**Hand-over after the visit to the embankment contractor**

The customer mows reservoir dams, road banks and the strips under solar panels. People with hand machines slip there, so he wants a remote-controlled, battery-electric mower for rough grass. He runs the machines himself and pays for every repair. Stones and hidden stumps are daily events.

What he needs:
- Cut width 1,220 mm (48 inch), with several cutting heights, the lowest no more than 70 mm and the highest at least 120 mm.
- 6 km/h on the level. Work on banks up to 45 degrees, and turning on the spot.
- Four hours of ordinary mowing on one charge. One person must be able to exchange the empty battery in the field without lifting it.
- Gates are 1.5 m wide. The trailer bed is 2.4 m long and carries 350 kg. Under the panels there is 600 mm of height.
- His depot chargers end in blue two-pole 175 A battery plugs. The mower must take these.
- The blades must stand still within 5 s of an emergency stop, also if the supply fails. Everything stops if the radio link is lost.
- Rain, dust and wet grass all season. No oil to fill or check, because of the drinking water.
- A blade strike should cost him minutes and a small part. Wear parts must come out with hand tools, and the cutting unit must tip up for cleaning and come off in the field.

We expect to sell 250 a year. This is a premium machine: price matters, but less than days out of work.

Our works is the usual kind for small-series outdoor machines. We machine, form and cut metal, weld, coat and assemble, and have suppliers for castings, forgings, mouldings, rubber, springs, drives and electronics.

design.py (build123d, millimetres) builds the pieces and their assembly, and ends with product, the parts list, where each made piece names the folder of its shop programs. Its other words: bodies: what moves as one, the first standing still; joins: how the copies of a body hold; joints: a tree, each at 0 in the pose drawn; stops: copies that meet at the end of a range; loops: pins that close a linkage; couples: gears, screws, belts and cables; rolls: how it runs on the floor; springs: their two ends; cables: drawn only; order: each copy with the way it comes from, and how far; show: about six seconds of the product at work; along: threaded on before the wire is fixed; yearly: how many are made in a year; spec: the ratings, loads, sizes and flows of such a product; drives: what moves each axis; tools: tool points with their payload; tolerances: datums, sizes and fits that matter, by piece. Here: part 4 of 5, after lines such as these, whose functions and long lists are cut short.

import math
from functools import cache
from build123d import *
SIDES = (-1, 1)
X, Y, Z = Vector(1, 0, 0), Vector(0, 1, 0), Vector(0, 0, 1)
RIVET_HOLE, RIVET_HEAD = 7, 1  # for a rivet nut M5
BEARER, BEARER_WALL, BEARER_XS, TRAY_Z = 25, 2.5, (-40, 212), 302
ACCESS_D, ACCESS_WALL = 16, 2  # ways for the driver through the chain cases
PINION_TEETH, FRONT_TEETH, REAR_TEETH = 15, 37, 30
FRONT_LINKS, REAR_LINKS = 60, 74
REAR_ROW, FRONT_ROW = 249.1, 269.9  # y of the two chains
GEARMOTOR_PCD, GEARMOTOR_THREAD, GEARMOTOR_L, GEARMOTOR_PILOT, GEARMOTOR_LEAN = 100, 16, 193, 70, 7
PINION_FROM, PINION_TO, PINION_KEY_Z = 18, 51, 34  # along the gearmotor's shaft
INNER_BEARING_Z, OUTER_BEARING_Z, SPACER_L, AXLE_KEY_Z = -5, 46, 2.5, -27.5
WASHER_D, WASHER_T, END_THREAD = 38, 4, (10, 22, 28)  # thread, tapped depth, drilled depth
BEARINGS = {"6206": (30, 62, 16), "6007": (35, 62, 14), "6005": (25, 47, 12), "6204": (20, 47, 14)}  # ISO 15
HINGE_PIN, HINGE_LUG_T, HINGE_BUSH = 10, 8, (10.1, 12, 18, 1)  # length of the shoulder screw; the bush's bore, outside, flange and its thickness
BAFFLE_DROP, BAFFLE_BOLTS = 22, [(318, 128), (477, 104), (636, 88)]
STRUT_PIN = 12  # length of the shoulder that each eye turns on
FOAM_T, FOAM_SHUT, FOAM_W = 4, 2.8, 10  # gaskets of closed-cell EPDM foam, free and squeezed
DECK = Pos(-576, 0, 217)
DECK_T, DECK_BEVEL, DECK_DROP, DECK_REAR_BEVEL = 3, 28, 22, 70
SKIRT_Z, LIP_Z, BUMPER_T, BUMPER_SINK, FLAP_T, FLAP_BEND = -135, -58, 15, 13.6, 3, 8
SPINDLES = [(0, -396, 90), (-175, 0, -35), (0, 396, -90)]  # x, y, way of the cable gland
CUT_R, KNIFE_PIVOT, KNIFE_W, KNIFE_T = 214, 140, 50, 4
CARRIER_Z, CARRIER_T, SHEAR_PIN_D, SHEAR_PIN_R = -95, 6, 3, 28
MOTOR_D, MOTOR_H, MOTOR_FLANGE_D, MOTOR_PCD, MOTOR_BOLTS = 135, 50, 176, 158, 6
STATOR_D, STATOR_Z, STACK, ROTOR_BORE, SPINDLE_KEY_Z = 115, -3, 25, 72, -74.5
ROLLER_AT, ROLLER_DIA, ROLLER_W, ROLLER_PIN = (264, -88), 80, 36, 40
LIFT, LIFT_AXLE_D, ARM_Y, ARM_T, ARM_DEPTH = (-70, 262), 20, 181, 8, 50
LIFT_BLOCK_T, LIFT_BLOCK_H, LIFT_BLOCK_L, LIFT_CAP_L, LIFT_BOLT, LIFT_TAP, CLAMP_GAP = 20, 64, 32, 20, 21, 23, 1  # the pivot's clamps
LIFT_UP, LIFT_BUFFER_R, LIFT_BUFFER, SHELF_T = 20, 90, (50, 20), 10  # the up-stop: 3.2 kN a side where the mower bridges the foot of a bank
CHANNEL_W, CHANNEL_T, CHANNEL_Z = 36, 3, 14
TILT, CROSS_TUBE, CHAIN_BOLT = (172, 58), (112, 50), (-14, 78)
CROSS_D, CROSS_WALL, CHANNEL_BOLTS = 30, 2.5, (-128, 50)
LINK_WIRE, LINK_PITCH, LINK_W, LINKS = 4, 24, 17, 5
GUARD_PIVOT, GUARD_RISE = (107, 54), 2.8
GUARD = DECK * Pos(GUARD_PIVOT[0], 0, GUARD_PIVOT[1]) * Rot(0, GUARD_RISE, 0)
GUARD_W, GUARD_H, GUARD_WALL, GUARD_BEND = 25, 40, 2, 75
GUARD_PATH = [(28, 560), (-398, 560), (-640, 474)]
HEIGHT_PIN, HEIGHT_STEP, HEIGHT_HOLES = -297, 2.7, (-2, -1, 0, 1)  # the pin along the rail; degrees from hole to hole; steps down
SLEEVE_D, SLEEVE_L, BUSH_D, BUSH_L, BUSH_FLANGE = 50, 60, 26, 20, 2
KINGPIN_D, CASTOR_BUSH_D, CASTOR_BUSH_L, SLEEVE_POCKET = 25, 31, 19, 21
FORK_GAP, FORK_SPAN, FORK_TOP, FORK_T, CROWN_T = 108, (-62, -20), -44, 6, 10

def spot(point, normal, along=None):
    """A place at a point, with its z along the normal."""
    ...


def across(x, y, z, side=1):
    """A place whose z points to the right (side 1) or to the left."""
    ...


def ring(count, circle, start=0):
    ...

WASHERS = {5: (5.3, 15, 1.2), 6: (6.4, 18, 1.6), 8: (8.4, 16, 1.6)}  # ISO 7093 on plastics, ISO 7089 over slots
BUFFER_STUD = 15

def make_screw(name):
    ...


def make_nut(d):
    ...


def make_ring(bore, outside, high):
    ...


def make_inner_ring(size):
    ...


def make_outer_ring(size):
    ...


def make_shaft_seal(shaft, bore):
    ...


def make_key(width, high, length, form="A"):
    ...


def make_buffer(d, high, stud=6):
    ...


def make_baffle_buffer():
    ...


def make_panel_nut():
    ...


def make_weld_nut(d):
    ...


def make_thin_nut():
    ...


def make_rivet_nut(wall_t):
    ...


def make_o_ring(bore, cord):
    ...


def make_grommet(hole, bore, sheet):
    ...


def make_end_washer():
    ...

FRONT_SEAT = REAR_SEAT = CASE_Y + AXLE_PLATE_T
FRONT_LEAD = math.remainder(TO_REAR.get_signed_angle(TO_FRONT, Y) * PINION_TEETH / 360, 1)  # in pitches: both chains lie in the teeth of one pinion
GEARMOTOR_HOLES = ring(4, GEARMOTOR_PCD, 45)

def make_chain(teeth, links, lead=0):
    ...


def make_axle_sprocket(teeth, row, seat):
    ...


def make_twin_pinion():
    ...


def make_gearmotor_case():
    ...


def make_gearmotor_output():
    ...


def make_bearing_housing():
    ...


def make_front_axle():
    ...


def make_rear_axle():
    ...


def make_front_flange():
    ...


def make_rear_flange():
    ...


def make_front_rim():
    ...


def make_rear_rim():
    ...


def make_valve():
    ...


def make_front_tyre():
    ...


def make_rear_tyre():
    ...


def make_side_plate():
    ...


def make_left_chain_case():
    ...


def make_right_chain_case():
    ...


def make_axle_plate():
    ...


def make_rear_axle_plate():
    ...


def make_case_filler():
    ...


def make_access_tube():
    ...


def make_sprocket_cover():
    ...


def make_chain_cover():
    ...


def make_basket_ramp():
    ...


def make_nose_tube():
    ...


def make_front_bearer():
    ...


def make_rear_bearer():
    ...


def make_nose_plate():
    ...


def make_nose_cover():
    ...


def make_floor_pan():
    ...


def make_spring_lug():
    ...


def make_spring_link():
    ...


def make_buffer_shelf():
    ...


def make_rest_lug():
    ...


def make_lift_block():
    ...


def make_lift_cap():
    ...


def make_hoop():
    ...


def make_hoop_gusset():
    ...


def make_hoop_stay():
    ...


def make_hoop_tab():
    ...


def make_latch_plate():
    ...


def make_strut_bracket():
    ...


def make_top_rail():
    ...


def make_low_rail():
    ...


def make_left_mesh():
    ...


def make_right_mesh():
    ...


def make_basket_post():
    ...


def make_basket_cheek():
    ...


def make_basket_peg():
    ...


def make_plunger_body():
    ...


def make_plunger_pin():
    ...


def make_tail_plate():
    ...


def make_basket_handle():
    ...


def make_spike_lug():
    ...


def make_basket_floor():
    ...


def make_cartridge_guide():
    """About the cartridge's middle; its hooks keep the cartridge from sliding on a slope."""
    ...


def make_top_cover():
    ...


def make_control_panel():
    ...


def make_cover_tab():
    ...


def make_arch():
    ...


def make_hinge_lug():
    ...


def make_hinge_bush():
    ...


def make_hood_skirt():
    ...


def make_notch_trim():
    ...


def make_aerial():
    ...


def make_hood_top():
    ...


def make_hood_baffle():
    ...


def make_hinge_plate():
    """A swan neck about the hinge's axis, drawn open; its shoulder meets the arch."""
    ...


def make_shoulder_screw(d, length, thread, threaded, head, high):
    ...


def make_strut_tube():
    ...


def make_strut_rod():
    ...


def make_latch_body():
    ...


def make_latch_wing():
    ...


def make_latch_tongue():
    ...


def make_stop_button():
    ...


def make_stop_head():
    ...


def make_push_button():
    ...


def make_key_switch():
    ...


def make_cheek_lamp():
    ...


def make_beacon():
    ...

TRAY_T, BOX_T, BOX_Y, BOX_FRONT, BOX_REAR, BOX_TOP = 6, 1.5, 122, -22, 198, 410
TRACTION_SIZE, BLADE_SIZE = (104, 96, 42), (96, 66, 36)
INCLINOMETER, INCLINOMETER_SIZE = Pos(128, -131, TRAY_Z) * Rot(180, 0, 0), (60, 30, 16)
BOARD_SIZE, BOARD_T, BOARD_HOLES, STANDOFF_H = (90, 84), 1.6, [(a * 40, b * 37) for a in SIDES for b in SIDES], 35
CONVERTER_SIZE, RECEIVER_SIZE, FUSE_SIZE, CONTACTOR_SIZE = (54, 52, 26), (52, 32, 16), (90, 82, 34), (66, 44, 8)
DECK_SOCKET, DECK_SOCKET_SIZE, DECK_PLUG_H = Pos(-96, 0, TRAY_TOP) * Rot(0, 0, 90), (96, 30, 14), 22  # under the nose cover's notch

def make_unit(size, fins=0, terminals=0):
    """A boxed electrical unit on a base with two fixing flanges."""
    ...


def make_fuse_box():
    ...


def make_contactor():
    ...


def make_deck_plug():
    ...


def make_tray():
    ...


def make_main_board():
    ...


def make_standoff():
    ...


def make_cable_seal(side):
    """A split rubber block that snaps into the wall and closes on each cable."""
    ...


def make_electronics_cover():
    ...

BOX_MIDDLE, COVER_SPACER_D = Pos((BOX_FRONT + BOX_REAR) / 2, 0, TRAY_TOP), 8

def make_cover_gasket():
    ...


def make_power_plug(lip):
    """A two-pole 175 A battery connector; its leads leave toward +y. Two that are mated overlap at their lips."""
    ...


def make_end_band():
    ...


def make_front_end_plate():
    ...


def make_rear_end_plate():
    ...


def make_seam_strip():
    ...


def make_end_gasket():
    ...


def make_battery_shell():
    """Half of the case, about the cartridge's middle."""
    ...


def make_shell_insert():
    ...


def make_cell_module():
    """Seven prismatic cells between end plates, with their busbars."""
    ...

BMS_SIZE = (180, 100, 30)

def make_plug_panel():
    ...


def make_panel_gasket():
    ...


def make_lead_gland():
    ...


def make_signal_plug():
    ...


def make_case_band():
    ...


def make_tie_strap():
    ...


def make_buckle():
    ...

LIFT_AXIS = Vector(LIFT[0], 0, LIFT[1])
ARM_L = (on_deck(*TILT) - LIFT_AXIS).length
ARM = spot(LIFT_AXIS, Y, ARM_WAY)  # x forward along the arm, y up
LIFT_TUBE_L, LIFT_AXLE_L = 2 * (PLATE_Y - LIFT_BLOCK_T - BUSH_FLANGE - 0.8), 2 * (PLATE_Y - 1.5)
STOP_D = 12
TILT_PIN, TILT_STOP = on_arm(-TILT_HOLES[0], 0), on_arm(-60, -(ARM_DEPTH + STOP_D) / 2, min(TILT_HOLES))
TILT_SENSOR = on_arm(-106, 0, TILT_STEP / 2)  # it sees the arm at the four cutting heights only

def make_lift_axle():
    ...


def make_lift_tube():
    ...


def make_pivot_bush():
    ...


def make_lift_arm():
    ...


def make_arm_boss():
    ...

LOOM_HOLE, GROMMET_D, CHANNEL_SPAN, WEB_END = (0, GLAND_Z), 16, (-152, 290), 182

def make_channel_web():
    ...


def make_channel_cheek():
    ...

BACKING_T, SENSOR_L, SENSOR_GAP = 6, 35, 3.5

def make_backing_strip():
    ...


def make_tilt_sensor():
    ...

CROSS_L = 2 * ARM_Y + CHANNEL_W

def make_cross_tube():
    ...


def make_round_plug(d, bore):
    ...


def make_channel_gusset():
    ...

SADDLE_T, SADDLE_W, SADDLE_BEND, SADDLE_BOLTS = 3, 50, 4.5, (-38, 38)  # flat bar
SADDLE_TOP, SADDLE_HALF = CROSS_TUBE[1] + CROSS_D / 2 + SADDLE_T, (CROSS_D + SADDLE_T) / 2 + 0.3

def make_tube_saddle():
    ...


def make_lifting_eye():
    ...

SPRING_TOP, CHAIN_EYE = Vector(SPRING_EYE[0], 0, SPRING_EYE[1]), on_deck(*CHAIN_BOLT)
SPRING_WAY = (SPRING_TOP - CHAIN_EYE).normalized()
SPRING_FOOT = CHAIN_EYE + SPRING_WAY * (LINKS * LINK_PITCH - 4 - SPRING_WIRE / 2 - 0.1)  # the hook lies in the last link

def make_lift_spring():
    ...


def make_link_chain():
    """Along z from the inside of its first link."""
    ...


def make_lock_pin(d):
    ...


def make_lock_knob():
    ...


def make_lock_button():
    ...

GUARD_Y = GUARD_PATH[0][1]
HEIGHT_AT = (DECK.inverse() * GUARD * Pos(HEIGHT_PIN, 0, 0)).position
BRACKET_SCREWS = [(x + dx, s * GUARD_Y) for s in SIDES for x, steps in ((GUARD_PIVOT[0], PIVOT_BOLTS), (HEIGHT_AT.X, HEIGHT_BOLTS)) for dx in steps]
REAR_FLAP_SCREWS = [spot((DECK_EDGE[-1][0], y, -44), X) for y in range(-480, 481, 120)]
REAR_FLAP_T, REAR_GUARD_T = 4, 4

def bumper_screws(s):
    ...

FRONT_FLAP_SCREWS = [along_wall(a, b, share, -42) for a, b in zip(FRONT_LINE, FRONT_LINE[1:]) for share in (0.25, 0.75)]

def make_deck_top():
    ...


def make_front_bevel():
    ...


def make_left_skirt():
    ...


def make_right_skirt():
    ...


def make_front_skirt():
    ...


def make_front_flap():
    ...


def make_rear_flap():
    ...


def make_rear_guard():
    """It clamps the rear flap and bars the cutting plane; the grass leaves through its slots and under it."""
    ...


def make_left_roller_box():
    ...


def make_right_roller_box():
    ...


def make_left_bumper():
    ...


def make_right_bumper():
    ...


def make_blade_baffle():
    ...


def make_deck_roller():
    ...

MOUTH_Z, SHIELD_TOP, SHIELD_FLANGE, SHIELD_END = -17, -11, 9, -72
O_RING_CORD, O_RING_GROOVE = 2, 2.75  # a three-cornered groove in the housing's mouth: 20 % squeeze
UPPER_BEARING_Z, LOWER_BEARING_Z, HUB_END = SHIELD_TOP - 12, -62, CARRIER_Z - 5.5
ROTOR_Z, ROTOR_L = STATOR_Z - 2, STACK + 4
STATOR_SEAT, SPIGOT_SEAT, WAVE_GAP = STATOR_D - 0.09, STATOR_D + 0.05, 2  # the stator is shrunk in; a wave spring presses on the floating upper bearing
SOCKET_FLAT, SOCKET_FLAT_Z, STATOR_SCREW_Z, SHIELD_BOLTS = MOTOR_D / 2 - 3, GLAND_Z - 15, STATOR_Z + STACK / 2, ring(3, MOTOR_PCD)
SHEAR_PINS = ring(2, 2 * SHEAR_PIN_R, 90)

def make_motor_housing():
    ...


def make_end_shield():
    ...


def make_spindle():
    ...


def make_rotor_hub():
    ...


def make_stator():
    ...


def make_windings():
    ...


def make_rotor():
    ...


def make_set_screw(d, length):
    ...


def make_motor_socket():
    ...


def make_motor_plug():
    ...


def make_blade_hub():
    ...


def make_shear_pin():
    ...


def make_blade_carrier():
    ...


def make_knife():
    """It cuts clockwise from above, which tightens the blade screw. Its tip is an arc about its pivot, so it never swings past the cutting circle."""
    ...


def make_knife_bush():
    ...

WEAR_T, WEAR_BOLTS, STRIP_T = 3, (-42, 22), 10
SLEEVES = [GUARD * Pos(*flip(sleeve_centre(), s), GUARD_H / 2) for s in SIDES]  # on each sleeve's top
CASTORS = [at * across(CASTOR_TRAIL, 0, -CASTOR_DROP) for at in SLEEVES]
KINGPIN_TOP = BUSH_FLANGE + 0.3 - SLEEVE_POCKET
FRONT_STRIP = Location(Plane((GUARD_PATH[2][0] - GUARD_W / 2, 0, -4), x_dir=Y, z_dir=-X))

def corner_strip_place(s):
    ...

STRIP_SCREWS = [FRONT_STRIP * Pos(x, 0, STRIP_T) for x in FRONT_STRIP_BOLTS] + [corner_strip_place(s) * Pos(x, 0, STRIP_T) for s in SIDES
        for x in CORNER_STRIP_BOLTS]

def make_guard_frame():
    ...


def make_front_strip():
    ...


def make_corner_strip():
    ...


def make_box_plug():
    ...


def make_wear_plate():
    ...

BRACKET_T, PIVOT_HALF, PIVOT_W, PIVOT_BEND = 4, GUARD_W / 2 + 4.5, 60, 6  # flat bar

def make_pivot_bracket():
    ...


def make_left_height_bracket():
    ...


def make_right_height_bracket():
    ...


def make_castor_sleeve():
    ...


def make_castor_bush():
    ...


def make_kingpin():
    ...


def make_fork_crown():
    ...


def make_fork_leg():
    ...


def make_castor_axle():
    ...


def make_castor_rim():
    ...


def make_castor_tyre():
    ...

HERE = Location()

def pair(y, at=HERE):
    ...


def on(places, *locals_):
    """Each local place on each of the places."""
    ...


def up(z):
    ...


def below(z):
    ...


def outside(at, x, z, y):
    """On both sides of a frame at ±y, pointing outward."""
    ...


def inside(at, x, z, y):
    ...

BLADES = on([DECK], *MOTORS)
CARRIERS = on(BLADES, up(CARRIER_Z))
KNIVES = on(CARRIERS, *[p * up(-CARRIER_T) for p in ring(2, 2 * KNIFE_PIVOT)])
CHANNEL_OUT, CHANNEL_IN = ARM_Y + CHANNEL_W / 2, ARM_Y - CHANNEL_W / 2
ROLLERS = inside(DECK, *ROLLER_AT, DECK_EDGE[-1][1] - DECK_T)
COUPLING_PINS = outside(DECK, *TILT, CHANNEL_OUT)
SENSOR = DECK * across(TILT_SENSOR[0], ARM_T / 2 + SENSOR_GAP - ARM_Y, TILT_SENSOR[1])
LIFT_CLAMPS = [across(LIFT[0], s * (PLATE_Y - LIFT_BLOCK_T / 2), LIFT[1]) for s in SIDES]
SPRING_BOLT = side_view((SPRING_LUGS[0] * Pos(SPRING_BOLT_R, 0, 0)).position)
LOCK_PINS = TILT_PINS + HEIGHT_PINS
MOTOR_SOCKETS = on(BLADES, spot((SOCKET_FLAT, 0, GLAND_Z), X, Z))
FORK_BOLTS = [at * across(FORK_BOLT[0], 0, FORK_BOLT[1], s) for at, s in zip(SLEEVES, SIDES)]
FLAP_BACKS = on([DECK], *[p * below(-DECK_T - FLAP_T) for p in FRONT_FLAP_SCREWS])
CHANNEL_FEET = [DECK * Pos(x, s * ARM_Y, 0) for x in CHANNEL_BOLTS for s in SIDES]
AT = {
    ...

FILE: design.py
    # linkage
    "Lift axle": [across(*LIFT_AXIS)], "Lift tube": [across(*LIFT_AXIS)], "Lift block": LIFT_CLAMPS, "Lift cap": LIFT_CLAMPS,
    "Lift axle screw": on(LIFT_CLAMPS, *[spot((-LIFT_CAP_L, s * LIFT_BOLT, 0), -X) for s in SIDES]),
    "Pivot bush": inside(HERE, *LIFT, LIFT_TUBE_L / 2),
    "Lift arm": on(pair(ARM_Y), ARM), "Arm boss": on(pair(ARM_Y), ARM * Pos(ARM_L, 0, 0)),
    "Channel web": pair(ARM_Y, DECK), "Channel cheek": on(pair(ARM_Y, DECK), *pair((CHANNEL_W - CHANNEL_T) / 2)),
    "Grommet": [at for side in pair(ARM_Y, DECK) for at in outside(side, *LOOM_HOLE, (CHANNEL_W - CHANNEL_T) / 2)],
    "Cross tube": [DECK * across(CROSS_TUBE[0], 0, CROSS_TUBE[1])], "Tube plug": outside(DECK, *CROSS_TUBE, CROSS_L / 2),
    "Channel gusset": [DECK * spot((CROSS_TUBE[0] - CROSS_D / 2, s * CHANNEL_IN, CROSS_TUBE[1]), Z * s, -X) for s in SIDES],
    "Channel spacer": CHANNEL_FEET, "Channel screw": on(CHANNEL_FEET, up(CHANNEL_Z + CHANNEL_T)), "Channel nut": on(CHANNEL_FEET, below(-DECK_T - BACKING_T)),
    "Backing strip": pair(ARM_Y, DECK * up(-DECK_T)),
    "Tube saddle": [DECK * Pos(CROSS_TUBE[0], 0, 0)], "Lifting eye": [DECK * Pos(CROSS_TUBE[0], 0, SADDLE_TOP)],
    "Saddle screw": [DECK * Pos(CROSS_TUBE[0] + x, 0, SADDLE_T) for x in SADDLE_BOLTS],
    "Saddle nut": [DECK * Pos(CROSS_TUBE[0] + x, 0, 0) * below(-DECK_T) for x in SADDLE_BOLTS],
    "Coupling pin": COUPLING_PINS, "Coupling pin knob": COUPLING_PINS, "Coupling pin button": COUPLING_PINS,
    "Tilt sensor": [SENSOR], "Sensor nut": [inside(DECK, *TILT_SENSOR, CHANNEL_IN)[0], outside(DECK, *TILT_SENSOR, CHANNEL_IN + CHANNEL_T)[0]],
    "Cross bolt": outside(DECK, *TILT_STOP, CHANNEL_OUT) + outside(DECK, *CHAIN_BOLT, CHANNEL_OUT) + outside(HERE, *SPRING_BOLT, CHANNEL_OUT),
    "Cross nut": inside(DECK, *TILT_STOP, CHANNEL_IN) + inside(DECK, *CHAIN_BOLT, CHANNEL_IN) + inside(HERE, *SPRING_BOLT, CHANNEL_IN),
    "Chain spacer": [at for base, bolt in ((DECK, CHAIN_BOLT), (HERE, SPRING_BOLT)) for side in pair(ARM_Y, base) for at in outside(side, *bolt, LINK_WIRE / 2)],
    "Stop sleeve": outside(DECK, *TILT_STOP, CHANNEL_IN + CHANNEL_T),
    "Link chain": [spot(CHAIN_EYE - SPRING_WAY * 4.05 + Y * s * ARM_Y, SPRING_WAY, SPRING_WAY.cross(Y)) for s in SIDES],
    "Lift spring": [spot(SPRING_FOOT + Y * s * ARM_Y, SPRING_WAY, Y * s) for s in SIDES],
    "Lock pin": LOCK_PINS, "Lock pin knob": LOCK_PINS, "Lock pin button": LOCK_PINS,
    # deck
    "Deck top": [DECK], "Left skirt": [DECK], "Right skirt": [DECK], "Front bevel": [DECK], "Front skirt": [DECK], "Front flap": [DECK], "Rear flap": [DECK],
    "Left bumper": [DECK], "Right bumper": [DECK], "Rear guard": [DECK], "Left roller box": [DECK], "Right roller box": [DECK],
    "Blade baffle": [DECK * Pos(x, y, 0) for x, y, _ in SPINDLES],
    "Bumper screw": [DECK * p * up(BUMPER_T) for s in SIDES for p in bumper_screws(s)],
    "Bumper nut": [DECK * p * below(-DECK_T) for s in SIDES for p in bumper_screws(s)],
    "Flap screw": on([DECK], *FRONT_FLAP_SCREWS, *REAR_FLAP_SCREWS),
    "Flap washer": FLAP_BACKS,
    "Flap nut": on(FLAP_BACKS, up(WASHERS[6][2])) + on([DECK], *[p * below(-DECK_T - REAR_FLAP_T - REAR_GUARD_T) for p in REAR_FLAP_SCREWS]),
    "Deck roller": on(ROLLERS, up(0.3)), "Roller screw": on(ROLLERS, up(ROLLER_PIN)), "Roller nut": on(ROLLERS, below(-DECK_T)),
    # blade motors
    "Motor housing": BLADES, "End shield": BLADES, "Spindle": BLADES, "Rotor hub": BLADES, "Blade hub": BLADES, "Blade carrier": CARRIERS,
    "Motor screw": on(BLADES, *ring(MOTOR_BOLTS, MOTOR_PCD, 30)), "Motor O-ring": on(BLADES, up(MOUTH_Z + 0.4 * O_RING_CORD)),
    "Blade motor stator": on(BLADES, up(STATOR_Z)), "Blade motor windings": on(BLADES, up(STATOR_Z)), "Blade motor rotor": on(BLADES, up(ROTOR_Z)),
    "Spindle bearing 6005 inner ring": on(BLADES, up(UPPER_BEARING_Z)), "Spindle bearing 6005 outer ring": on(BLADES, up(UPPER_BEARING_Z)),
    "Spindle bearing 6204 inner ring": on(BLADES, up(LOWER_BEARING_Z)), "Spindle bearing 6204 outer ring": on(BLADES, up(LOWER_BEARING_Z)),
    "Spindle seal": on(BLADES, below(SHIELD_END + 7.5)), "Motor socket": MOTOR_SOCKETS, "Motor plug": MOTOR_SOCKETS,
    "Shield screw": on(BLADES, *[p * below(MOUTH_Z - SHIELD_FLANGE) for p in SHIELD_BOLTS]), "Wave spring": on(BLADES, up(UPPER_BEARING_Z - WAVE_GAP)),
    "Stator screw": on(BLADES, spot((MOTOR_D / 2, 0, STATOR_SCREW_Z), X)),
    "Spindle key": on(BLADES, Pos(6.5, 0, SPINDLE_KEY_Z)), "Shear pin": on(CARRIERS, *[p * up(-CARRIER_T) for p in SHEAR_PINS]),
    "Blade washer": on(CARRIERS, below(-CARRIER_T)), "Blade screw": on(CARRIERS, below(-CARRIER_T - WASHER_T)),
    "Knife": KNIVES, "Knife bush": KNIVES, "Knife bolt": on(KNIVES, below(-KNIFE_T - 3.4)), "Knife nut": on(KNIVES, up(CARRIER_T)),
    # guard frame and castors
    "Guard frame": [GUARD], "Castor sleeve": SLEEVES, "Sleeve cap": SLEEVES, "Kingpin": SLEEVES, "Fork crown": SLEEVES,
    "Fork leg": on(SLEEVES, *pair((FORK_GAP + FORK_T) / 2)),
    "Castor bush": on(SLEEVES, up(-SLEEVE_L), below(-SLEEVE_POCKET)),
    "Kingpin washer": on(SLEEVES, up(KINGPIN_TOP)), "Kingpin screw": on(SLEEVES, up(KINGPIN_TOP + WASHER_T)),
    "Fork sleeve": on(FORK_BOLTS, up(-FORK_GAP / 2)), "Fork bolt": on(FORK_BOLTS, up(FORK_GAP / 2 + FORK_T)), "Fork nut": on(FORK_BOLTS, below(-FORK_GAP / 2 - FORK_T)),
    "Castor axle": CASTORS, "Castor rim": CASTORS, "Castor tyre": CASTORS,
    "Castor bolt": on(CASTORS, up(FORK_GAP / 2 + FORK_T)), "Castor nut": on(CASTORS, below(-FORK_GAP / 2 - FORK_T)),
    "Front strip": [GUARD * FRONT_STRIP], "Corner strip": [GUARD * corner_strip_place(s) for s in SIDES],
    "Strip rivet nut": on([GUARD], *on(STRIP_SCREWS, up(-STRIP_T))), "Strip sleeve": on([GUARD], *on(STRIP_SCREWS, up(RIVET_HEAD - STRIP_T))),
    "Strip washer": on([GUARD], *STRIP_SCREWS), "Strip screw": on([GUARD], *on(STRIP_SCREWS, up(WASHERS[5][2]))),
    "Frame plug": [GUARD * spot((GUARD_PATH[0][0], s * GUARD_Y, 0), X, Z) for s in SIDES],
    "Wear plate": outside(GUARD, HEIGHT_PIN, 0, GUARD_Y + GUARD_W / 2) + inside(GUARD, HEIGHT_PIN, 0, GUARD_Y - GUARD_W / 2),
    "Wear bolt": [at for x in WEAR_BOLTS for at in inside(GUARD, HEIGHT_PIN + x, 0, GUARD_Y - GUARD_W / 2 - WEAR_T)],
    "Wear nut": [at for x in WEAR_BOLTS for at in outside(GUARD, HEIGHT_PIN + x, 0, GUARD_Y + GUARD_W / 2 + WEAR_T)],
    "Rail sleeve": [at for x in WEAR_BOLTS for at in outside(GUARD, HEIGHT_PIN + x, 0, GUARD_Y - GUARD_W / 2)],
    "Pivot sleeve": outside(GUARD, 0, 0, GUARD_Y - PIVOT_HALF + BRACKET_T),
    "Pivot bracket": pair(GUARD_Y, DECK * Pos(GUARD_PIVOT[0], 0, 0)),
    "Left height bracket": [DECK * Pos(HEIGHT_AT.X, -GUARD_Y, 0)], "Right height bracket": [DECK * Pos(HEIGHT_AT.X, GUARD_Y, 0)],
    "Bracket screw": [DECK * Pos(*p) * below(-DECK_T) for p in BRACKET_SCREWS], "Bracket nut": [DECK * Pos(*p, BRACKET_T) for p in BRACKET_SCREWS],
    "Frame bolt": outside(GUARD, 0, 0, GUARD_Y + PIVOT_HALF), "Frame nut": inside(GUARD, 0, 0, GUARD_Y - PIVOT_HALF),
}

SCREWS = {  # those that have no lock nut are pre-coated with thread lock to DIN 267-27, but for the oil plugs and the shell screws
    "Nose screw": "ISO7380 M5x12", "Oil plug": "ISO7380 M8x10", "Gearmotor screw": "ISO7380 M8x20", "Chain cover screw": "ISO7380 M6x10",
    "Shield screw": "ISO4762 M5x20", "Fork bolt": "ISO4017 M8x130",
    "Drive screw": "ISO4017 M10x20", "Axle plate screw": "ISO7380 M8x20", "Housing screw": "ISO7380 M10x16",
    "Front stud": "ISO4017 M12x30", "Rear stud": "ISO4017 M10x30", "Sprocket cover screw": "ISO7380 M6x12", "Tray screw": "ISO7380 M5x20",
    "Unit screw": "ISO4762 M4x8",
    "Tongue screw": "ISO7380 M5x10", "Board screw": "ISO7380 M3x6", "Electronics cover screw": "ISO7380 M5x10", "Plug screw": "ISO7380 M3x25",
    "Blue plug screw": "ISO7380 M3x30", "Top cover screw": "ISO7380 M5x8", "Baffle screw": "ISO7380 M6x35",
    "Shell screw": "ISO7380 M5x8", "Module screw": "ISO7380 M6x16", "Manager screw": "ISO4762 M4x10", "Plug panel screw": "ISO7380 M4x12",
    "Lift axle screw": "ISO4762 M8x40",
    "Channel screw": "ISO4762 M8x40", "Saddle screw": "ISO7380 M8x20", "Cross bolt": "ISO4017 M8x50", "Bumper screw": "ISO10642 M6x30",
    "Flap screw": "ISO7380 M6x20", "Motor screw": "ISO4762 M6x25", "Blade screw": "ISO4017 M10x20", "Knife bolt": "ISO4017 M10x30",
    "Kingpin screw": "ISO7380 M10x20",
    "Castor bolt": "ISO4017 M12x140", "Strip screw": "ISO7380 M5x25", "Wear bolt": "ISO4762 M8x45", "Bracket screw": "ISO4017 M8x16",
    "Frame bolt": "ISO4017 M10x50",
}
NUT_SIZES = {"Front wheel nut": 12, "Rear wheel nut": 10, "Baffle nut": 6, "Channel nut": 8, "Saddle nut": 8, "Cross nut": 8, "Flap nut": 6, "Roller nut": 12,
             "Knife nut": 10,
             "Castor nut": 12, "Wear nut": 8, "Frame nut": 10, "Buffer nut": 6, "Aerial nut": 6, "Fork nut": 8, "Strut nut": 6, "Blue plug nut": 3,
             "Bumper nut": 6}

if __name__ == "__main__":
    assembly = Compound(children=[
        *[at * make_side_plate() for at in AT["Side plate"]],  # Side plate
        *[at * make_left_chain_case() for at in AT["Left chain case"]],  # Left chain case
        *[at * make_right_chain_case() for at in AT["Right chain case"]],  # Right chain case
        *[at * make_floor_pan() for at in AT["Floor pan"]],  # Floor pan
        *[at * make_arch() for at in AT["Arch"]],  # Arch
        *[at * make_hoop() for at in AT["Hoop"]],  # Hoop
        *[at * make_nose_tube() for at in AT["Nose tube"]],  # Nose tube
        *[at * make_nose_plate() for at in AT["Nose plate"]],  # Nose plate
        *[at * make_front_bearer() for at in AT["Front bearer"]],  # Front bearer
        *[at * make_rear_bearer() for at in AT["Rear bearer"]],  # Rear bearer
        *[at * make_spring_lug() for at in AT["Spring lug"]],  # Spring lug
        *[at * make_spring_link() for at in AT["Spring link"]],  # Spring link
        *[at * make_buffer_shelf() for at in AT["Buffer shelf"]],  # Buffer shelf
        *[at * make_rest_lug() for at in AT["Rest lug"]],  # Rest lug
        *[at * make_cover_tab() for at in AT["Cover tab"]],  # Cover tab
        *[at * make_case_filler() for at in AT["Case filler"]],  # Case filler
        *[at * make_access_tube() for at in AT["Access tube"]],  # Access tube
        *[at * make_hinge_lug() for at in AT["Hinge lug"]],  # Hinge lug
        *[at * make_hinge_bush() for at in AT["Hinge bush"]],  # Hinge bush
        *[at * make_hoop_stay() for at in AT["Hoop stay"]],  # Hoop stay
        *[at * make_hoop_gusset() for at in AT["Hoop gusset"]],  # Hoop gusset
        *[at * make_hoop_tab() for at in AT["Hoop tab"]],  # Hoop tab
        *[at * make_latch_plate() for at in AT["Latch plate"]],  # Latch plate
        *[at * make_strut_bracket() for at in AT["Strut bracket"]],  # Strut bracket
        *[at * make_buffer(20, 6) for at in AT["Side buffer"]],  # Side buffer
        *[at * make_buffer(20, 25) for at in AT["Rear buffer"]],  # Rear buffer
        *[at * make_buffer(*LIFT_BUFFER, 10) for at in AT["Lift buffer"]],  # Lift buffer
        *[at * make_nut(NUT_SIZES["Buffer nut"]) for at in AT["Buffer nut"]],  # Buffer nut
        *[at * make_nose_cover() for at in AT["Nose cover"]],  # Nose cover
        *[at * make_weld_nut(5) for at in AT["Weld nut"]],  # Weld nut
        *[at * make_screw(SCREWS["Nose screw"]) for at in AT["Nose screw"]],  # Nose screw
        *[at * make_top_rail() for at in AT["Top rail"]],  # Top rail
        *[at * make_low_rail() for at in AT["Low rail"]],  # Low rail
        *[at * make_left_mesh() for at in AT["Left mesh"]],  # Left mesh
        *[at * make_right_mesh() for at in AT["Right mesh"]],  # Right mesh
        *[at * make_basket_floor() for at in AT["Basket floor"]],  # Basket floor
        *[at * make_basket_post() for at in AT["Basket post"]],  # Basket post
        *[at * make_tail_plate() for at in AT["Tail plate"]],  # Tail plate
        *[at * make_basket_handle() for at in AT["Basket handle"]],  # Basket handle
        *[at * make_cartridge_guide() for at in AT["Cartridge guide"]],  # Cartridge guide
        *[at * make_basket_cheek() for at in AT["Basket cheek"]],  # Basket cheek
        *[at * make_basket_peg() for at in AT["Basket peg"]],  # Basket peg
        *[at * make_basket_ramp() for at in AT["Basket ramp"]],  # Basket ramp
        *[at * make_spike_lug() for at in AT["Spike lug"]],  # Spike lug
        *[at * make_plunger_body() for at in AT["Plunger body"]],  # Plunger body
        *[at * make_plunger_pin() for at in AT["Plunger pin"]],  # Plunger pin
        *[at * make_gearmotor_case() for at in AT["Gearmotor case"]],  # Gearmotor case
        *[at * make_gearmotor_output() for at in AT["Gearmotor output"]],  # Gearmotor output
        *[at * make_twin_pinion() for at in AT["Twin pinion"]],  # Twin pinion
        *[at * make_screw(SCREWS["Gearmotor screw"]) for at in AT["Gearmotor screw"]],  # Gearmotor screw
        *[at * make_round_plug(ACCESS_D + 4, ACCESS_D) for at in AT["Case plug"]],  # Case plug
        *[at * make_key(8, 7, 28) for at in AT["Pinion key"]],  # Pinion key
        *[at * make_key(8, 7, 32, "B") for at in AT["Axle key"]],  # Axle key
        *[at * make_end_washer() for at in AT["Drive washer"]],  # Drive washer
        *[at * make_screw(SCREWS["Drive screw"]) for at in AT["Drive screw"]],  # Drive screw
        *[at * make_chain(FRONT_TEETH, FRONT_LINKS, FRONT_LEAD) for at in AT["Front chain"]],  # Front chain
        *[at * make_chain(REAR_TEETH, REAR_LINKS) for at in AT["Rear chain"]],  # Rear chain
        *[at * make_screw(SCREWS["Oil plug"]) for at in AT["Oil plug"]],  # Oil plug
        *[at * make_axle_plate() for at in AT["Axle plate"]],  # Axle plate
        *[at * make_rear_axle_plate() for at in AT["Rear axle plate"]],  # Rear axle plate
        *[at * make_ring(*WASHERS[8]) for at in AT["Axle plate washer"]],  # Axle plate washer
        *[at * make_screw(SCREWS["Axle plate screw"]) for at in AT["Axle plate screw"]],  # Axle plate screw
        *[at * make_weld_nut(8) for at in AT["Case nut"]],  # Case nut
        *[at * make_bearing_housing() for at in AT["Bearing housing"]],  # Bearing housing
        *[at * make_screw(SCREWS["Housing screw"]) for at in AT["Housing screw"]],  # Housing screw
        *[at * make_inner_ring("6206") for at in AT["Hub bearing 6206 inner ring"]],  # Hub bearing 6206 inner ring
        *[at * make_outer_ring("6206") for at in AT["Hub bearing 6206 outer ring"]],  # Hub bearing 6206 outer ring
        *[at * make_inner_ring("6007") for at in AT["Hub bearing 6007 inner ring"]],  # Hub bearing 6007 inner ring
        *[at * make_outer_ring("6007") for at in AT["Hub bearing 6007 outer ring"]],  # Hub bearing 6007 outer ring
        *[at * make_shaft_seal(40, 62) for at in AT["Hub seal"]],  # Hub seal
        *[at * make_ring(30.1, 42, SPACER_L) for at in AT["Axle spacer"]],  # Axle spacer
        *[at * make_front_axle() for at in AT["Front axle"]],  # Front axle
        *[at * make_rear_axle() for at in AT["Rear axle"]],  # Rear axle
        *[at * make_axle_sprocket(FRONT_TEETH, FRONT_ROW, FRONT_SEAT) for at in AT["Front sprocket"]],  # Front sprocket
        *[at * make_axle_sprocket(REAR_TEETH, REAR_ROW, REAR_SEAT) for at in AT["Rear sprocket"]],  # Rear sprocket
        *[at * make_front_flange() for at in AT["Front flange"]],  # Front flange
        *[at * make_rear_flange() for at in AT["Rear flange"]],  # Rear flange
        *[at * make_screw(SCREWS["Front stud"]) for at in AT["Front stud"]],  # Front stud
        *[at * make_screw(SCREWS["Rear stud"]) for at in AT["Rear stud"]],  # Rear stud
        *[at * make_nut(NUT_SIZES["Front wheel nut"]) for at in AT["Front wheel nut"]],  # Front wheel nut
        *[at * make_nut(NUT_SIZES["Rear wheel nut"]) for at in AT["Rear wheel nut"]],  # Rear wheel nut
        *[at * make_front_rim() for at in AT["Front rim"]],  # Front rim
        *[at * make_front_tyre() for at in AT["Front tyre"]],  # Front tyre
        *[at * make_rear_rim() for at in AT["Rear rim"]],  # Rear rim
        *[at * make_rear_tyre() for at in AT["Rear tyre"]],  # Rear tyre
        *[at * make_valve() for at in AT["Valve"]],  # Valve
        *[at * make_sprocket_cover() for at in AT["Sprocket cover"]],  # Sprocket cover
        *[at * make_screw(SCREWS["Sprocket cover screw"]) for at in AT["Sprocket cover screw"]],  # Sprocket cover screw
        *[at * make_chain_cover() for at in AT["Chain cover"]],  # Chain cover
        *[at * make_screw(SCREWS["Chain cover screw"]) for at in AT["Chain cover screw"]],  # Chain cover screw
        *[at * make_tray() for at in AT["Tray"]],  # Tray
        *[at * make_screw(SCREWS["Tray screw"]) for at in AT["Tray screw"]],  # Tray screw
        *[at * make_rivet_nut(BEARER_WALL) for at in AT["Bearer rivet nut"]],  # Bearer rivet nut
        *[at * make_unit(TRACTION_SIZE, 8, 5) for at in AT["Traction controller"]],  # Traction controller
        *[at * make_unit(BLADE_SIZE, 6, 5) for at in AT["Blade controller"]],  # Blade controller
        *[at * make_unit(BLADE_SIZE, 4, 5) for at in AT["Blade brake"]],  # Blade brake
        *[at * make_unit(INCLINOMETER_SIZE) for at in AT["Inclination sensor"]],  # Inclination sensor
        *[at * make_contactor() for at in AT["Contactor"]],  # Contactor
        *[at * make_fuse_box() for at in AT["Fuse box"]],  # Fuse box
        *[at * make_unit(CONVERTER_SIZE, 5) for at in AT["Converter"]],  # Converter
        *[at * make_unit(RECEIVER_SIZE) for at in AT["Radio receiver"]],  # Radio receiver
        *[at * make_screw(SCREWS["Unit screw"]) for at in AT["Unit screw"]],  # Unit screw
        *[at * make_main_board() for at in AT["Main board"]],  # Main board
        *[at * make_standoff() for at in AT["Standoff"]],  # Standoff
        *[at * make_screw(SCREWS["Board screw"]) for at in AT["Board screw"]],  # Board screw
        *[at * make_electronics_cover() for at in AT["Electronics cover"]],  # Electronics cover
        *[at * make_screw(SCREWS["Electronics cover screw"]) for at in AT["Electronics cover screw"]],  # Electronics cover screw
        *[at * make_cover_gasket() for at in AT["Cover gasket"]],  # Cover gasket
        *[at * make_ring(5.3, COVER_SPACER_D, FOAM_SHUT) for at in AT["Cover spacer"]],  # Cover spacer
        *[at * make_cable_seal(-1) for at in AT["Left cable seal"]],  # Left cable seal
        *[at * make_cable_seal(1) for at in AT["Right cable seal"]],  # Right cable seal
        *[at * make_unit(DECK_SOCKET_SIZE) for at in AT["Deck socket"]],  # Deck socket
        *[at * make_deck_plug() for at in AT["Deck plug"]],  # Deck plug
        *[at * make_power_plug(19) for at in AT["Blue plug"]],  # Blue plug
        *[at * make_screw(SCREWS["Blue plug screw"]) for at in AT["Blue plug screw"]],  # Blue plug screw
        *[at * make_nut(NUT_SIZES["Blue plug nut"]) for at in AT["Blue plug nut"]],  # Blue plug nut
        *[at * make_power_plug(11) for at in AT["Red plug"]],  # Red plug
        *[at * make_power_plug(11) for at in AT["Lead plug"]],  # Lead plug
        *[at * make_screw(SCREWS["Plug screw"]) for at in AT["Plug screw"]],  # Plug screw
        *[at * make_top_cover() for at in AT["Top cover"]],  # Top cover
        *[at * make_control_panel() for at in AT["Control panel"]],  # Control panel
        *[at * make_screw(SCREWS["Top cover screw"]) for at in AT["Top cover screw"]],  # Top cover screw
        *[at * make_stop_button() for at in AT["Stop button"]],  # Stop button
        *[at * make_stop_head() for at in AT["Stop button head"]],  # Stop button head
        *[at * make_push_button() for at in AT["Start button"]],  # Start button
        *[at * make_key_switch() for at in AT["Key switch"]],  # Key switch
        *[at * make_beacon() for at in AT["Beacon"]],  # Beacon
        *[at * make_cheek_lamp() for at in AT["Cheek lamp"]],  # Cheek lamp
        *[at * make_panel_nut() for at in AT["Panel nut"]],  # Panel nut
        *[at * make_hood_top() for at in AT["Hood top"]],  # Hood top
        *[at * make_hood_skirt() for at in AT["Hood skirt"]],  # Hood skirt
        *[at * make_hood_baffle() for at in AT["Hood baffle"]],  # Hood baffle
        *[at * make_hinge_plate() for at in AT["Hinge plate"]],  # Hinge plate
        *[at * make_shoulder_screw(10, HINGE_PIN, 8, 13, 16, 7) for at in AT["Hinge screw"]],  # Hinge screw
        *[at * make_notch_trim() for at in AT["Notch trim"]],  # Notch trim
        *[at * make_aerial() for at in AT["Aerial"]],  # Aerial
        *[at * make_nut(NUT_SIZES["Aerial nut"]) for at in AT["Aerial nut"]],  # Aerial nut
        *[at * make_ring(6.4, 12, BAFFLE_DROP) for at in AT["Baffle spacer"]],  # Baffle spacer
        *[at * make_screw(SCREWS["Baffle screw"]) for at in AT["Baffle screw"]],  # Baffle screw
        *[at * make_nut(NUT_SIZES["Baffle nut"]) for at in AT["Baffle nut"]],  # Baffle nut
        *[at * make_baffle_buffer() for at in AT["Baffle buffer"]],  # Baffle buffer
        *[at * make_latch_body() for at in AT["Latch body"]],  # Latch body
        *[at * make_latch_wing() for at in AT["Latch wing"]],  # Latch wing
        *[at * make_latch_tongue() for at in AT["Latch tongue"]],  # Latch tongue
        *[at * make_screw(SCREWS["Tongue screw"]) for at in AT["Tongue screw"]],  # Tongue screw
        *[at * make_strut_tube() for at in AT["Gas strut tube"]],  # Gas strut tube
        *[at * make_strut_rod() for at in AT["Gas strut rod"]],  # Gas strut rod
        *[at * make_shoulder_screw(8, STRUT_PIN, 6, 11, 13, 5.5) for at in AT["Strut screw"]],  # Strut screw
        *[at * make_nut(NUT_SIZES["Strut nut"]) for at in AT["Strut nut"]],  # Strut nut
        *[at * make_front_end_plate() for at in AT["Front end plate"]],  # Front end plate
        *[at * make_rear_end_plate() for at in AT["Rear end plate"]],  # Rear end plate
        *[at * make_end_band() for at in AT["End band"]],  # End band
        *[at * make_battery_shell() for at in AT["Battery shell"]],  # Battery shell
        *[at * make_seam_strip() for at in AT["Seam strip"]],  # Seam strip
        *[at * make_end_gasket() for at in AT["End gasket"]],  # End gasket
        *[at * make_panel_gasket() for at in AT["Panel gasket"]],  # Panel gasket
        *[at * make_lead_gland() for at in AT["Lead gland"]],  # Lead gland
        *[at * make_screw(SCREWS["Shell screw"]) for at in AT["Shell screw"]],  # Shell screw
        *[at * make_shell_insert() for at in AT["Shell insert"]],  # Shell insert
        *[at * make_cell_module() for at in AT["Cell module"]],  # Cell module
        *[at * make_screw(SCREWS["Module screw"]) for at in AT["Module screw"]],  # Module screw
        *[at * make_unit(BMS_SIZE, 8, 4) for at in AT["Battery manager"]],  # Battery manager
        *[at * make_screw(SCREWS["Manager screw"]) for at in AT["Manager screw"]],  # Manager screw
        *[at * make_plug_panel() for at in AT["Plug panel"]],  # Plug panel
        *[at * make_screw(SCREWS["Plug panel screw"]) for at in AT["Plug panel screw"]],  # Plug panel screw
        *[at * make_weld_nut(4) for at in AT["Plug panel nut"]],  # Plug panel nut
        *[at * make_push_button() for at in AT["Pack button"]],  # Pack button
        *[at * make_signal_plug() for at in AT["Signal plug"]],  # Signal plug
        *[at * make_case_band() for at in AT["Case band"]],  # Case band
        *[at * make_tie_strap() for at in AT["Tie strap"]],  # Tie strap
        *[at * make_buckle() for at in AT["Buckle"]],  # Buckle
        *[at * make_lift_axle() for at in AT["Lift axle"]],  # Lift axle
        *[at * make_lift_tube() for at in AT["Lift tube"]],  # Lift tube
        *[at * make_lift_block() for at in AT["Lift block"]],  # Lift block
        *[at * make_lift_cap() for at in AT["Lift cap"]],  # Lift cap
        *[at * make_screw(SCREWS["Lift axle screw"]) for at in AT["Lift axle screw"]],  # Lift axle screw
        *[at * make_pivot_bush() for at in AT["Pivot bush"]],  # Pivot bush
        *[at * make_lift_arm() for at in AT["Lift arm"]],  # Lift arm
        *[at * make_arm_boss() for at in AT["Arm boss"]],  # Arm boss
        *[at * make_channel_web() for at in AT["Channel web"]],  # Channel web
        *[at * make_channel_cheek() for at in AT["Channel cheek"]],  # Channel cheek
        *[at * make_grommet(GROMMET_D, 12, CHANNEL_T) for at in AT["Grommet"]],  # Grommet
        *[at * make_cross_tube() for at in AT["Cross tube"]],  # Cross tube
        *[at * make_round_plug(CROSS_D, CROSS_D - 2 * CROSS_WALL) for at in AT["Tube plug"]],  # Tube plug
        *[at * make_channel_gusset() for at in AT["Channel gusset"]],  # Channel gusset
        *[at * make_ring(8.4, 24, CHANNEL_Z) for at in AT["Channel spacer"]],  # Channel spacer
        *[at * make_screw(SCREWS["Channel screw"]) for at in AT["Channel screw"]],  # Channel screw
        *[at * make_nut(NUT_SIZES["Channel nut"]) for at in AT["Channel nut"]],  # Channel nut
        *[at * make_backing_strip() for at in AT["Backing strip"]],  # Backing strip
        *[at * make_tube_saddle() for at in AT["Tube saddle"]],  # Tube saddle
        *[at * make_lifting_eye() for at in AT["Lifting eye"]],  # Lifting eye
        *[at * make_screw(SCREWS["Saddle screw"]) for at in AT["Saddle screw"]],  # Saddle screw
        *[at * make_nut(NUT_SIZES["Saddle nut"]) for at in AT["Saddle nut"]],  # Saddle nut
        *[at * make_lock_pin(12) for at in AT["Coupling pin"]],  # Coupling pin
        *[at * make_lock_knob() for at in AT["Coupling pin knob"]],  # Coupling pin knob
        *[at * make_lock_button() for at in AT["Coupling pin button"]],  # Coupling pin button
        *[at * make_tilt_sensor() for at in AT["Tilt sensor"]],  # Tilt sensor
        *[at * make_thin_nut() for at in AT["Sensor nut"]],  # Sensor nut
        *[at * make_screw(SCREWS["Cross bolt"]) for at in AT["Cross bolt"]],  # Cross bolt
        *[at * make_nut(NUT_SIZES["Cross nut"]) for at in AT["Cross nut"]],  # Cross nut
        *[at * make_ring(8.4, 14, (CHANNEL_W - LINK_WIRE) / 2 - CHANNEL_T) for at in AT["Chain spacer"]],  # Chain spacer
        *[at * make_ring(8.4, STOP_D, CHANNEL_W - 2 * CHANNEL_T) for at in AT["Stop sleeve"]],  # Stop sleeve
        *[at * make_link_chain() for at in AT["Link chain"]],  # Link chain
        *[at * make_lift_spring() for at in AT["Lift spring"]],  # Lift spring
        *[at * make_lock_pin(10) for at in AT["Lock pin"]],  # Lock pin
        *[at * make_lock_knob() for at in AT["Lock pin knob"]],  # Lock pin knob
        *[at * make_lock_button() for at in AT["Lock pin button"]],  # Lock pin button
        *[at * make_deck_top() for at in AT["Deck top"]],  # Deck top
        *[at * make_left_skirt() for at in AT["Left skirt"]],  # Left skirt
        *[at * make_right_skirt() for at in AT["Right skirt"]],  # Right skirt
        *[at * make_front_bevel() for at in AT["Front bevel"]],  # Front bevel
        *[at * make_front_skirt() for at in AT["Front skirt"]],  # Front skirt
        *[at * make_front_flap() for at in AT["Front flap"]],  # Front flap
        *[at * make_rear_flap() for at in AT["Rear flap"]],  # Rear flap
        *[at * make_rear_guard() for at in AT["Rear guard"]],  # Rear guard
        *[at * make_left_roller_box() for at in AT["Left roller box"]],  # Left roller box
        *[at * make_right_roller_box() for at in AT["Right roller box"]],  # Right roller box
        *[at * make_left_bumper() for at in AT["Left bumper"]],  # Left bumper
        *[at * make_right_bumper() for at in AT["Right bumper"]],  # Right bumper
        *[at * make_blade_baffle() for at in AT["Blade baffle"]],  # Blade baffle
        *[at * make_screw(SCREWS["Bumper screw"]) for at in AT["Bumper screw"]],  # Bumper screw
        *[at * make_nut(NUT_SIZES["Bumper nut"]) for at in AT["Bumper nut"]],  # Bumper nut
        *[at * make_screw(SCREWS["Flap screw"]) for at in AT["Flap screw"]],  # Flap screw
        *[at * make_ring(*WASHERS[6]) for at in AT["Flap washer"]],  # Flap washer
        *[at * make_nut(NUT_SIZES["Flap nut"]) for at in AT["Flap nut"]],  # Flap nut
        *[at * make_deck_roller() for at in AT["Deck roller"]],  # Deck roller
        *[at * make_shoulder_screw(16, ROLLER_PIN, 12, 18, 24, 11) for at in AT["Roller screw"]],  # Roller screw
        *[at * make_nut(NUT_SIZES["Roller nut"]) for at in AT["Roller nut"]],  # Roller nut
        *[at * make_motor_housing() for at in AT["Motor housing"]],  # Motor housing
        *[at * make_end_shield() for at in AT["End shield"]],  # End shield
        *[at * make_spindle() for at in AT["Spindle"]],  # Spindle
        *[at * make_rotor_hub() for at in AT["Rotor hub"]],  # Rotor hub
        *[at * make_blade_hub() for at in AT["Blade hub"]],  # Blade hub
        *[at * make_blade_carrier() for at in AT["Blade carrier"]],  # Blade carrier
        *[at * make_screw(SCREWS["Motor screw"]) for at in AT["Motor screw"]],  # Motor screw
        *[at * make_o_ring(STATOR_D, O_RING_CORD) for at in AT["Motor O-ring"]],  # Motor O-ring
        *[at * make_stator() for at in AT["Blade motor stator"]],  # Blade motor stator
        *[at * make_windings() for at in AT["Blade motor windings"]],  # Blade motor windings
        *[at * make_rotor() for at in AT["Blade motor rotor"]],  # Blade motor rotor
        *[at * make_inner_ring("6005") for at in AT["Spindle bearing 6005 inner ring"]],  # Spindle bearing 6005 inner ring
        *[at * make_outer_ring("6005") for at in AT["Spindle bearing 6005 outer ring"]],  # Spindle bearing 6005 outer ring
        *[at * make_inner_ring("6204") for at in AT["Spindle bearing 6204 inner ring"]],  # Spindle bearing 6204 inner ring
        *[at * make_outer_ring("6204") for at in AT["Spindle bearing 6204 outer ring"]],  # Spindle bearing 6204 outer ring
        *[at * make_shaft_seal(35, 47) for at in AT["Spindle seal"]],  # Spindle seal
        *[at * make_motor_socket() for at in AT["Motor socket"]],  # Motor socket
        *[at * make_motor_plug() for at in AT["Motor plug"]],  # Motor plug
        *[at * make_screw(SCREWS["Shield screw"]) for at in AT["Shield screw"]],  # Shield screw
        *[at * make_ring(40.6, 46.6, WAVE_GAP) for at in AT["Wave spring"]],  # Wave spring
        *[at * make_set_screw(5, 12) for at in AT["Stator screw"]],  # Stator screw
        *[at * make_key(6, 6, 22) for at in AT["Spindle key"]],  # Spindle key
        *[at * make_shear_pin() for at in AT["Shear pin"]],  # Shear pin
        *[at * make_end_washer() for at in AT["Blade washer"]],  # Blade washer
        *[at * make_screw(SCREWS["Blade screw"]) for at in AT["Blade screw"]],  # Blade screw
        *[at * make_knife() for at in AT["Knife"]],  # Knife
        *[at * make_knife_bush() for at in AT["Knife bush"]],  # Knife bush
        *[at * make_screw(SCREWS["Knife bolt"]) for at in AT["Knife bolt"]],  # Knife bolt
        *[at * make_nut(NUT_SIZES["Knife nut"]) for at in AT["Knife nut"]],  # Knife nut
        *[at * make_guard_frame() for at in AT["Guard frame"]],  # Guard frame
        *[at * make_castor_sleeve() for at in AT["Castor sleeve"]],  # Castor sleeve
        *[at * make_castor_bush() for at in AT["Castor bush"]],  # Castor bush
        *[at * make_round_plug(44, 42) for at in AT["Sleeve cap"]],  # Sleeve cap
        *[at * make_kingpin() for at in AT["Kingpin"]],  # Kingpin
        *[at * make_fork_crown() for at in AT["Fork crown"]],  # Fork crown
        *[at * make_fork_leg() for at in AT["Fork leg"]],  # Fork leg
        *[at * make_ring(8.4, 12, FORK_GAP) for at in AT["Fork sleeve"]],  # Fork sleeve
        *[at * make_screw(SCREWS["Fork bolt"]) for at in AT["Fork bolt"]],  # Fork bolt
        *[at * make_nut(NUT_SIZES["Fork nut"]) for at in AT["Fork nut"]],  # Fork nut
        *[at * make_end_washer() for at in AT["Kingpin washer"]],  # Kingpin washer
        *[at * make_screw(SCREWS["Kingpin screw"]) for at in AT["Kingpin screw"]],  # Kingpin screw
        *[at * make_castor_axle() for at in AT["Castor axle"]],  # Castor axle
        *[at * make_castor_rim() for at in AT["Castor rim"]],  # Castor rim
        *[at * make_castor_tyre() for at in AT["Castor tyre"]],  # Castor tyre
        *[at * make_screw(SCREWS["Castor bolt"]) for at in AT["Castor bolt"]],  # Castor bolt
        *[at * make_nut(NUT_SIZES["Castor nut"]) for at in AT["Castor nut"]],  # Castor nut
        *[at * make_front_strip() for at in AT["Front strip"]],  # Front strip
        *[at * make_corner_strip() for at in AT["Corner strip"]],  # Corner strip
        *[at * make_rivet_nut(GUARD_WALL) for at in AT["Strip rivet nut"]],  # Strip rivet nut
        *[at * make_ring(5.3, 10, STRIP_T - RIVET_HEAD) for at in AT["Strip sleeve"]],  # Strip sleeve
        *[at * make_ring(*WASHERS[5]) for at in AT["Strip washer"]],  # Strip washer
        *[at * make_screw(SCREWS["Strip screw"]) for at in AT["Strip screw"]],  # Strip screw
        *[at * make_box_plug() for at in AT["Frame plug"]],  # Frame plug
        *[at * make_wear_plate() for at in AT["Wear plate"]],  # Wear plate
        *[at * make_screw(SCREWS["Wear bolt"]) for at in AT["Wear bolt"]],  # Wear bolt
        *[at * make_nut(NUT_SIZES["Wear nut"]) for at in AT["Wear nut"]],  # Wear nut
        *[at * make_ring(8.4, 12, GUARD_W) for at in AT["Rail sleeve"]],  # Rail sleeve
        *[at * make_ring(10.3, 16, 2 * (PIVOT_HALF - BRACKET_T)) for at in AT["Pivot sleeve"]],  # Pivot sleeve
        *[at * make_pivot_bracket() for at in AT["Pivot bracket"]],  # Pivot bracket
        *[at * make_left_height_bracket() for at in AT["Left height bracket"]],  # Left height bracket
        *[at * make_right_height_bracket() for at in AT["Right height bracket"]],  # Right height bracket
        *[at * make_screw(SCREWS["Bracket screw"]) for at in AT["Bracket screw"]],  # Bracket screw
        *[at * make_weld_nut(8) for at in AT["Bracket nut"]],  # Bracket nut
        *[at * make_screw(SCREWS["Frame bolt"]) for at in AT["Frame bolt"]],  # Frame bolt
        *[at * make_nut(NUT_SIZES["Frame nut"]) for at in AT["Frame nut"]],  # Frame nut
    ])


# ---------------------------------------------------------------- the product

ORANGE, GREY, BLACK, ZINC = "#f5821f paint", "#3e444c paint", "#1e2022 paint", "zinc steel"
S235, S355, ALUMINIUM, ACETAL = "mild steel S235", "structural steel S355", "aluminium 6061-T6", "acetal (POM)"
PITCHES = {3: 0.5, 4: 0.7, 5: 0.8, 6: 1, 8: 1.25, 10: 1.5, 12: 1.75, 20: 1.5, 22: 1.5}


def made(material, finish, *names, **more):
    return {name: {"folder": name.lower().replace(" ", "_"), "material": material, "finish": finish, **more} for name in names}


def bought(what, material, finish, grams, *threads, **more):
    return {"bought": what, "material": material, "finish": finish, "grams": grams, **({"threads": list(threads)} if threads else {}), **more}


def thread(d, start, end, male=True, pitch=None):
    point = lambda p: [0, 0, p] if isinstance(p, (int, float)) else list(p)
    return {"male": male, "d": d, "pitch": pitch or PITCHES[d], "from": point(start), "to": point(end)}


def bearing(where, size, grams):
    bore, outside_d, wide = BEARINGS[size]
    return {f"{where} bearing {size} {race} ring": bought(f"deep groove ball bearing {size}-2RS, {bore} x {outside_d} x {wide}", "bearing steel", "steel",
            grams * part) for race, part in (("inner", 0.3), ("outer", 0.7))}


GEARMOTOR = "brushless planetary gear motor 48 V 1.2 kW, 16:1, 175 rpm, 65 N m, Hall encoder, spring-applied brake 12 N m"
BLADE_MOTOR = "frameless brushless motor 115 x 25, bore 72, 48 V, 4.3 N m, 3200 rpm, Hall sensors"
FRONT_WHEEL, REAR_WHEEL = "tubeless wheel 18 x 10-10, all-terrain tyre on a steel rim", "tubeless wheel 15 x 6.00-6, turf tyre on a steel rim"
CASTOR_WHEEL, LOCK_PIN = "castor wheel 240 x 90, smooth tyre, ball bearings, bore 20, hub 107", "ball lock pin 10 x 40, round knob, stainless, 43 kN double shear"
STOP, WING_LATCH, GAS_STRUT = "emergency stop button, low 22 mm body, mushroom head, turn to release, 2 NC", "wing cam latch 22 mm, quarter turn with detents", "gas spring 6/15 with 8 mm eyes, stroke 120, length 348, 250 N"
COUPLING_PIN, RIVET_NUT = "ball lock pin 12 x 40, round knob, stainless, 62 kN double shear", "blind rivet nut M5, flat head, sheet 0.5-3, steel"
RED_PAIR, DECK_PAIR = "mated pair of two-pole battery connectors, 35 mm2 contacts, 200 A, 350 A for 10 s, red", "sealed connector, keyed and latched, 9 poles 50 A (100 A for 10 s) and 18 poles 5 A"
MOTOR_PAIR = "sealed motor connector M20 x 1.5 with O-ring, keyed and latched, IP67, 3 poles 45 A (100 A for 10 s) and 6 signal poles"
PLUNGER = "weld-on indexing plunger with pull ring and lock-out, hardened pin 10, stroke 10"
LASHING, NECK = "lashing strap 25 mm with cam buckle", thread(22, -13, -0.5)

PIECES = {
    **made(S235, ORANGE, "Side plate", "Left chain case", "Right chain case", "Floor pan", "Arch", "Hoop", "Nose tube", "Nose plate", "Front bearer",
           "Rear bearer", "Spring lug", "Hinge lug", "Hoop stay", "Hoop gusset", "Hoop tab", "Latch plate", "Strut bracket", "Sprocket cover",
           "Hood baffle", "Front end plate", "Rear end plate", "End band", "Channel web", "Channel cheek", "Cross tube", "Channel gusset", "Guard frame",
           "Castor sleeve", "Fork leg", "Pivot bracket", "Rest lug", "Cover tab", "Case filler", "Access tube", "Chain cover", "Basket ramp", "Lift block"),
    **made(S355, ORANGE, "Kingpin", "Fork crown", "Buffer shelf"),
    **made(S235, GREY, "Rear axle plate", "Rear guard", "Left roller box", "Right roller box"),
    **made(S235, GREY, "Axle plate", "Nose cover", "Electronics cover", "Top cover", "Control panel", "Hood top", "Hood skirt", "Hinge plate", "Deck top",
           "Left skirt", "Right skirt", "Front bevel", "Front skirt", "Blade baffle"),
    **made(S235, BLACK, "Top rail", "Low rail", "Left mesh", "Right mesh", "Basket floor", "Basket post", "Tail plate", "Basket handle", "Cartridge guide",
           "Plug panel", "Basket cheek", "Basket peg", "Spike lug"),
    **made(S235, ZINC, "Lift cap", "Backing strip", "Latch tongue", "Lift tube", "Tube saddle", "Wear plate", "Left height bracket", "Right height bracket",
           "Castor axle", "Spring link"),
    **made(S355, ZINC, "Bearing housing", "Front axle", "Rear axle", "Front flange", "Rear flange", "Lift axle", "Lift arm", "Arm boss", "Blade hub",
           "Blade carrier", "Knife bush", "Lifting eye"),
    **made("wear steel 450 HB", ZINC, "Drive washer", "Blade washer", "Kingpin washer", folder="end_washer"),
    **made("steel C45", ZINC, "Spindle", "Rotor hub"),
    **made("wear steel 450 HB", BLACK, "Knife"),
    **made(ALUMINIUM, "aluminium", "Motor housing", "End shield", "Tray"),
    **made(ACETAL, "black plastic", "Pivot bush", "Castor bush", "Deck roller"),
    **made("PP", "black plastic", "Left bumper", "Right bumper", "Front strip", "Corner strip"),
    **made("PP", "#a9aca6 plastic", "Front flap"),
    **made("ABS", "black plastic", "Battery shell", "Seam strip"),
    **made("rubber EPDM", "black rubber", "Rear flap", "Panel gasket"),
    **made("foam", "black rubber", "Cover gasket", "End gasket"),
    **made("spring steel", ZINC, "Lift spring"),
    **made("FR4", "green", "Main board"),
    **{name: {"bought": size, "finish": ZINC} for name, size in SCREWS.items()},
    **{name: {"bought": f"ISO10511 M{d}", "finish": ZINC} for name, d in NUT_SIZES.items()},
    **bearing("Hub", "6206", 200), **bearing("Hub", "6007", 150), **bearing("Spindle", "6005", 80), **bearing("Spindle", "6204", 105),

    "Gearmotor case": bought(GEARMOTOR, "aluminium", "black paint", 11400,
                             *[thread(8, p.position, p.position - Z * GEARMOTOR_THREAD, False) for p in GEARMOTOR_HOLES]),
    "Gearmotor output": bought(GEARMOTOR, "steel", "steel", 300, thread(10, PINION_TO - 1, PINION_TO - 23, False)),
    "Twin pinion": bought("double sprocket for two simplex chains 08B-1, 15 teeth, bore 25, two keyways 8", "steel C45", "steel", 410),
    "Front sprocket": bought("sprocket 08B-1, 37 teeth, bore 30, two keyways 8", "steel C45", "steel", 1300),
    "Rear sprocket": bought("sprocket 08B-1, 30 teeth, bore 30, two keyways 8", "steel C45", "steel", 980),
    "Front chain": bought(f"roller chain ISO 606 08B-1, {FRONT_LINKS} links with a connecting link, greased", "steel", "grey steel", 530),
    "Rear chain": bought(f"roller chain ISO 606 08B-1, {REAR_LINKS} links with a connecting link, greased", "steel", "grey steel", 660),
    "Pinion key": bought("parallel key DIN6885 A 8 x 7 x 28", "steel C45", "steel", 12),
    "Axle key": bought("parallel key DIN6885 B 8 x 7 x 32", "steel C45", "steel", 14),
    "Axle spacer": bought("support ring DIN988 30 x 42 x 2.5", "spring steel", "steel", 13),
    "Spindle key": bought("parallel key DIN6885 A 6 x 6 x 22", "steel C45", "steel", 6),
    "Hub seal": bought("radial shaft seal 40 x 62 x 7, NBR", "rubber NBR", "black rubber", 20),
    "Spindle seal": bought("radial shaft seal 35 x 47 x 7, NBR", "rubber NBR", "black rubber", 9),
    "Front rim": bought(FRONT_WHEEL, "mild steel", "#b4b8bd paint", 4200), "Front tyre": bought(FRONT_WHEEL, "rubber", "black rubber", 5800),
    "Rear rim": bought(REAR_WHEEL, "mild steel", "#b4b8bd paint", 1500), "Rear tyre": bought(REAR_WHEEL, "rubber", "black rubber", 2400),
    "Valve": bought("tubeless tyre valve TR412 with cap", "rubber", "black rubber", 8),
    "Side buffer": bought("rubber buffer 20 x 6 with stud M6", "rubber", "black rubber", 8, thread(6, 0, -BUFFER_STUD)),
    "Rear buffer": bought("rubber buffer 20 x 25 with stud M6", "rubber", "black rubber", 14, thread(6, 0, -BUFFER_STUD)),
    "Baffle buffer": bought("rubber buffer 20 x 16, tapped M6", "rubber", "black rubber", 10, thread(6, 0, 12, False)),
    "Lift buffer": bought("rubber buffer 50 x 20 with stud M10 and a steel face, 70 Shore A, 4 kN", "rubber", "black rubber", 110, thread(10, 0, -BUFFER_STUD)),
    "Traction controller": bought("brushless motor controller 48 V 80 A with brake output, CAN", "aluminium", "aluminium", 650),
    "Blade controller": bought("brushless motor controller 48 V, 50 A, phases 100 A for 10 s, CAN, potted IP67 with sealed terminals", "aluminium", "aluminium", 420),
    "Blade brake": bought("short-circuit brake unit 6.5 N m: relay 3 NC 60 A, coil 12 V 1.2 W, three resistors 0.33 ohm 50 W, potted IP67", "aluminium", "aluminium", 350),
    "Inclination sensor": bought("two-axis inclination sensor 12 V 0.5 W, CAN, IP67", "plastic", "black plastic", 45),
    "Contactor": bought("sealed contactor 250 A, 500 A for 10 s, with precharge, coil 12 V 3 W", "plastic", "black plastic", 300),
    "Fuse box": bought("fuse box 80 V with minus bar: main fuse 200 A slow, three fuses 60 A, three 50 A, one 5 A", "plastic", "black plastic", 420),
    "Converter": bought("DC-DC converter 48 V to 12 V, 60 W, with a 3 A input fuse", "aluminium", "aluminium", 110),
    "Radio receiver": bought("radio receiver 2.4 GHz 12 V 1 W with lead for a remote aerial", "plastic", "black plastic", 35),
    "Standoff": bought("hexagon standoff M3 x 35, male-female", "brass", "nickel", 7.5, thread(3, 0, -TRAY_T), thread(3, STANDOFF_H, STANDOFF_H - 7, False)),
    "Blue plug": bought("two-pole battery connector 175 A, blue", "PC", "#3f7fd8 plastic", 160),
    "Red plug": bought(RED_PAIR, "PC", "#c8323c plastic", 160), "Lead plug": bought(RED_PAIR, "PC", "#c8323c plastic", 160),
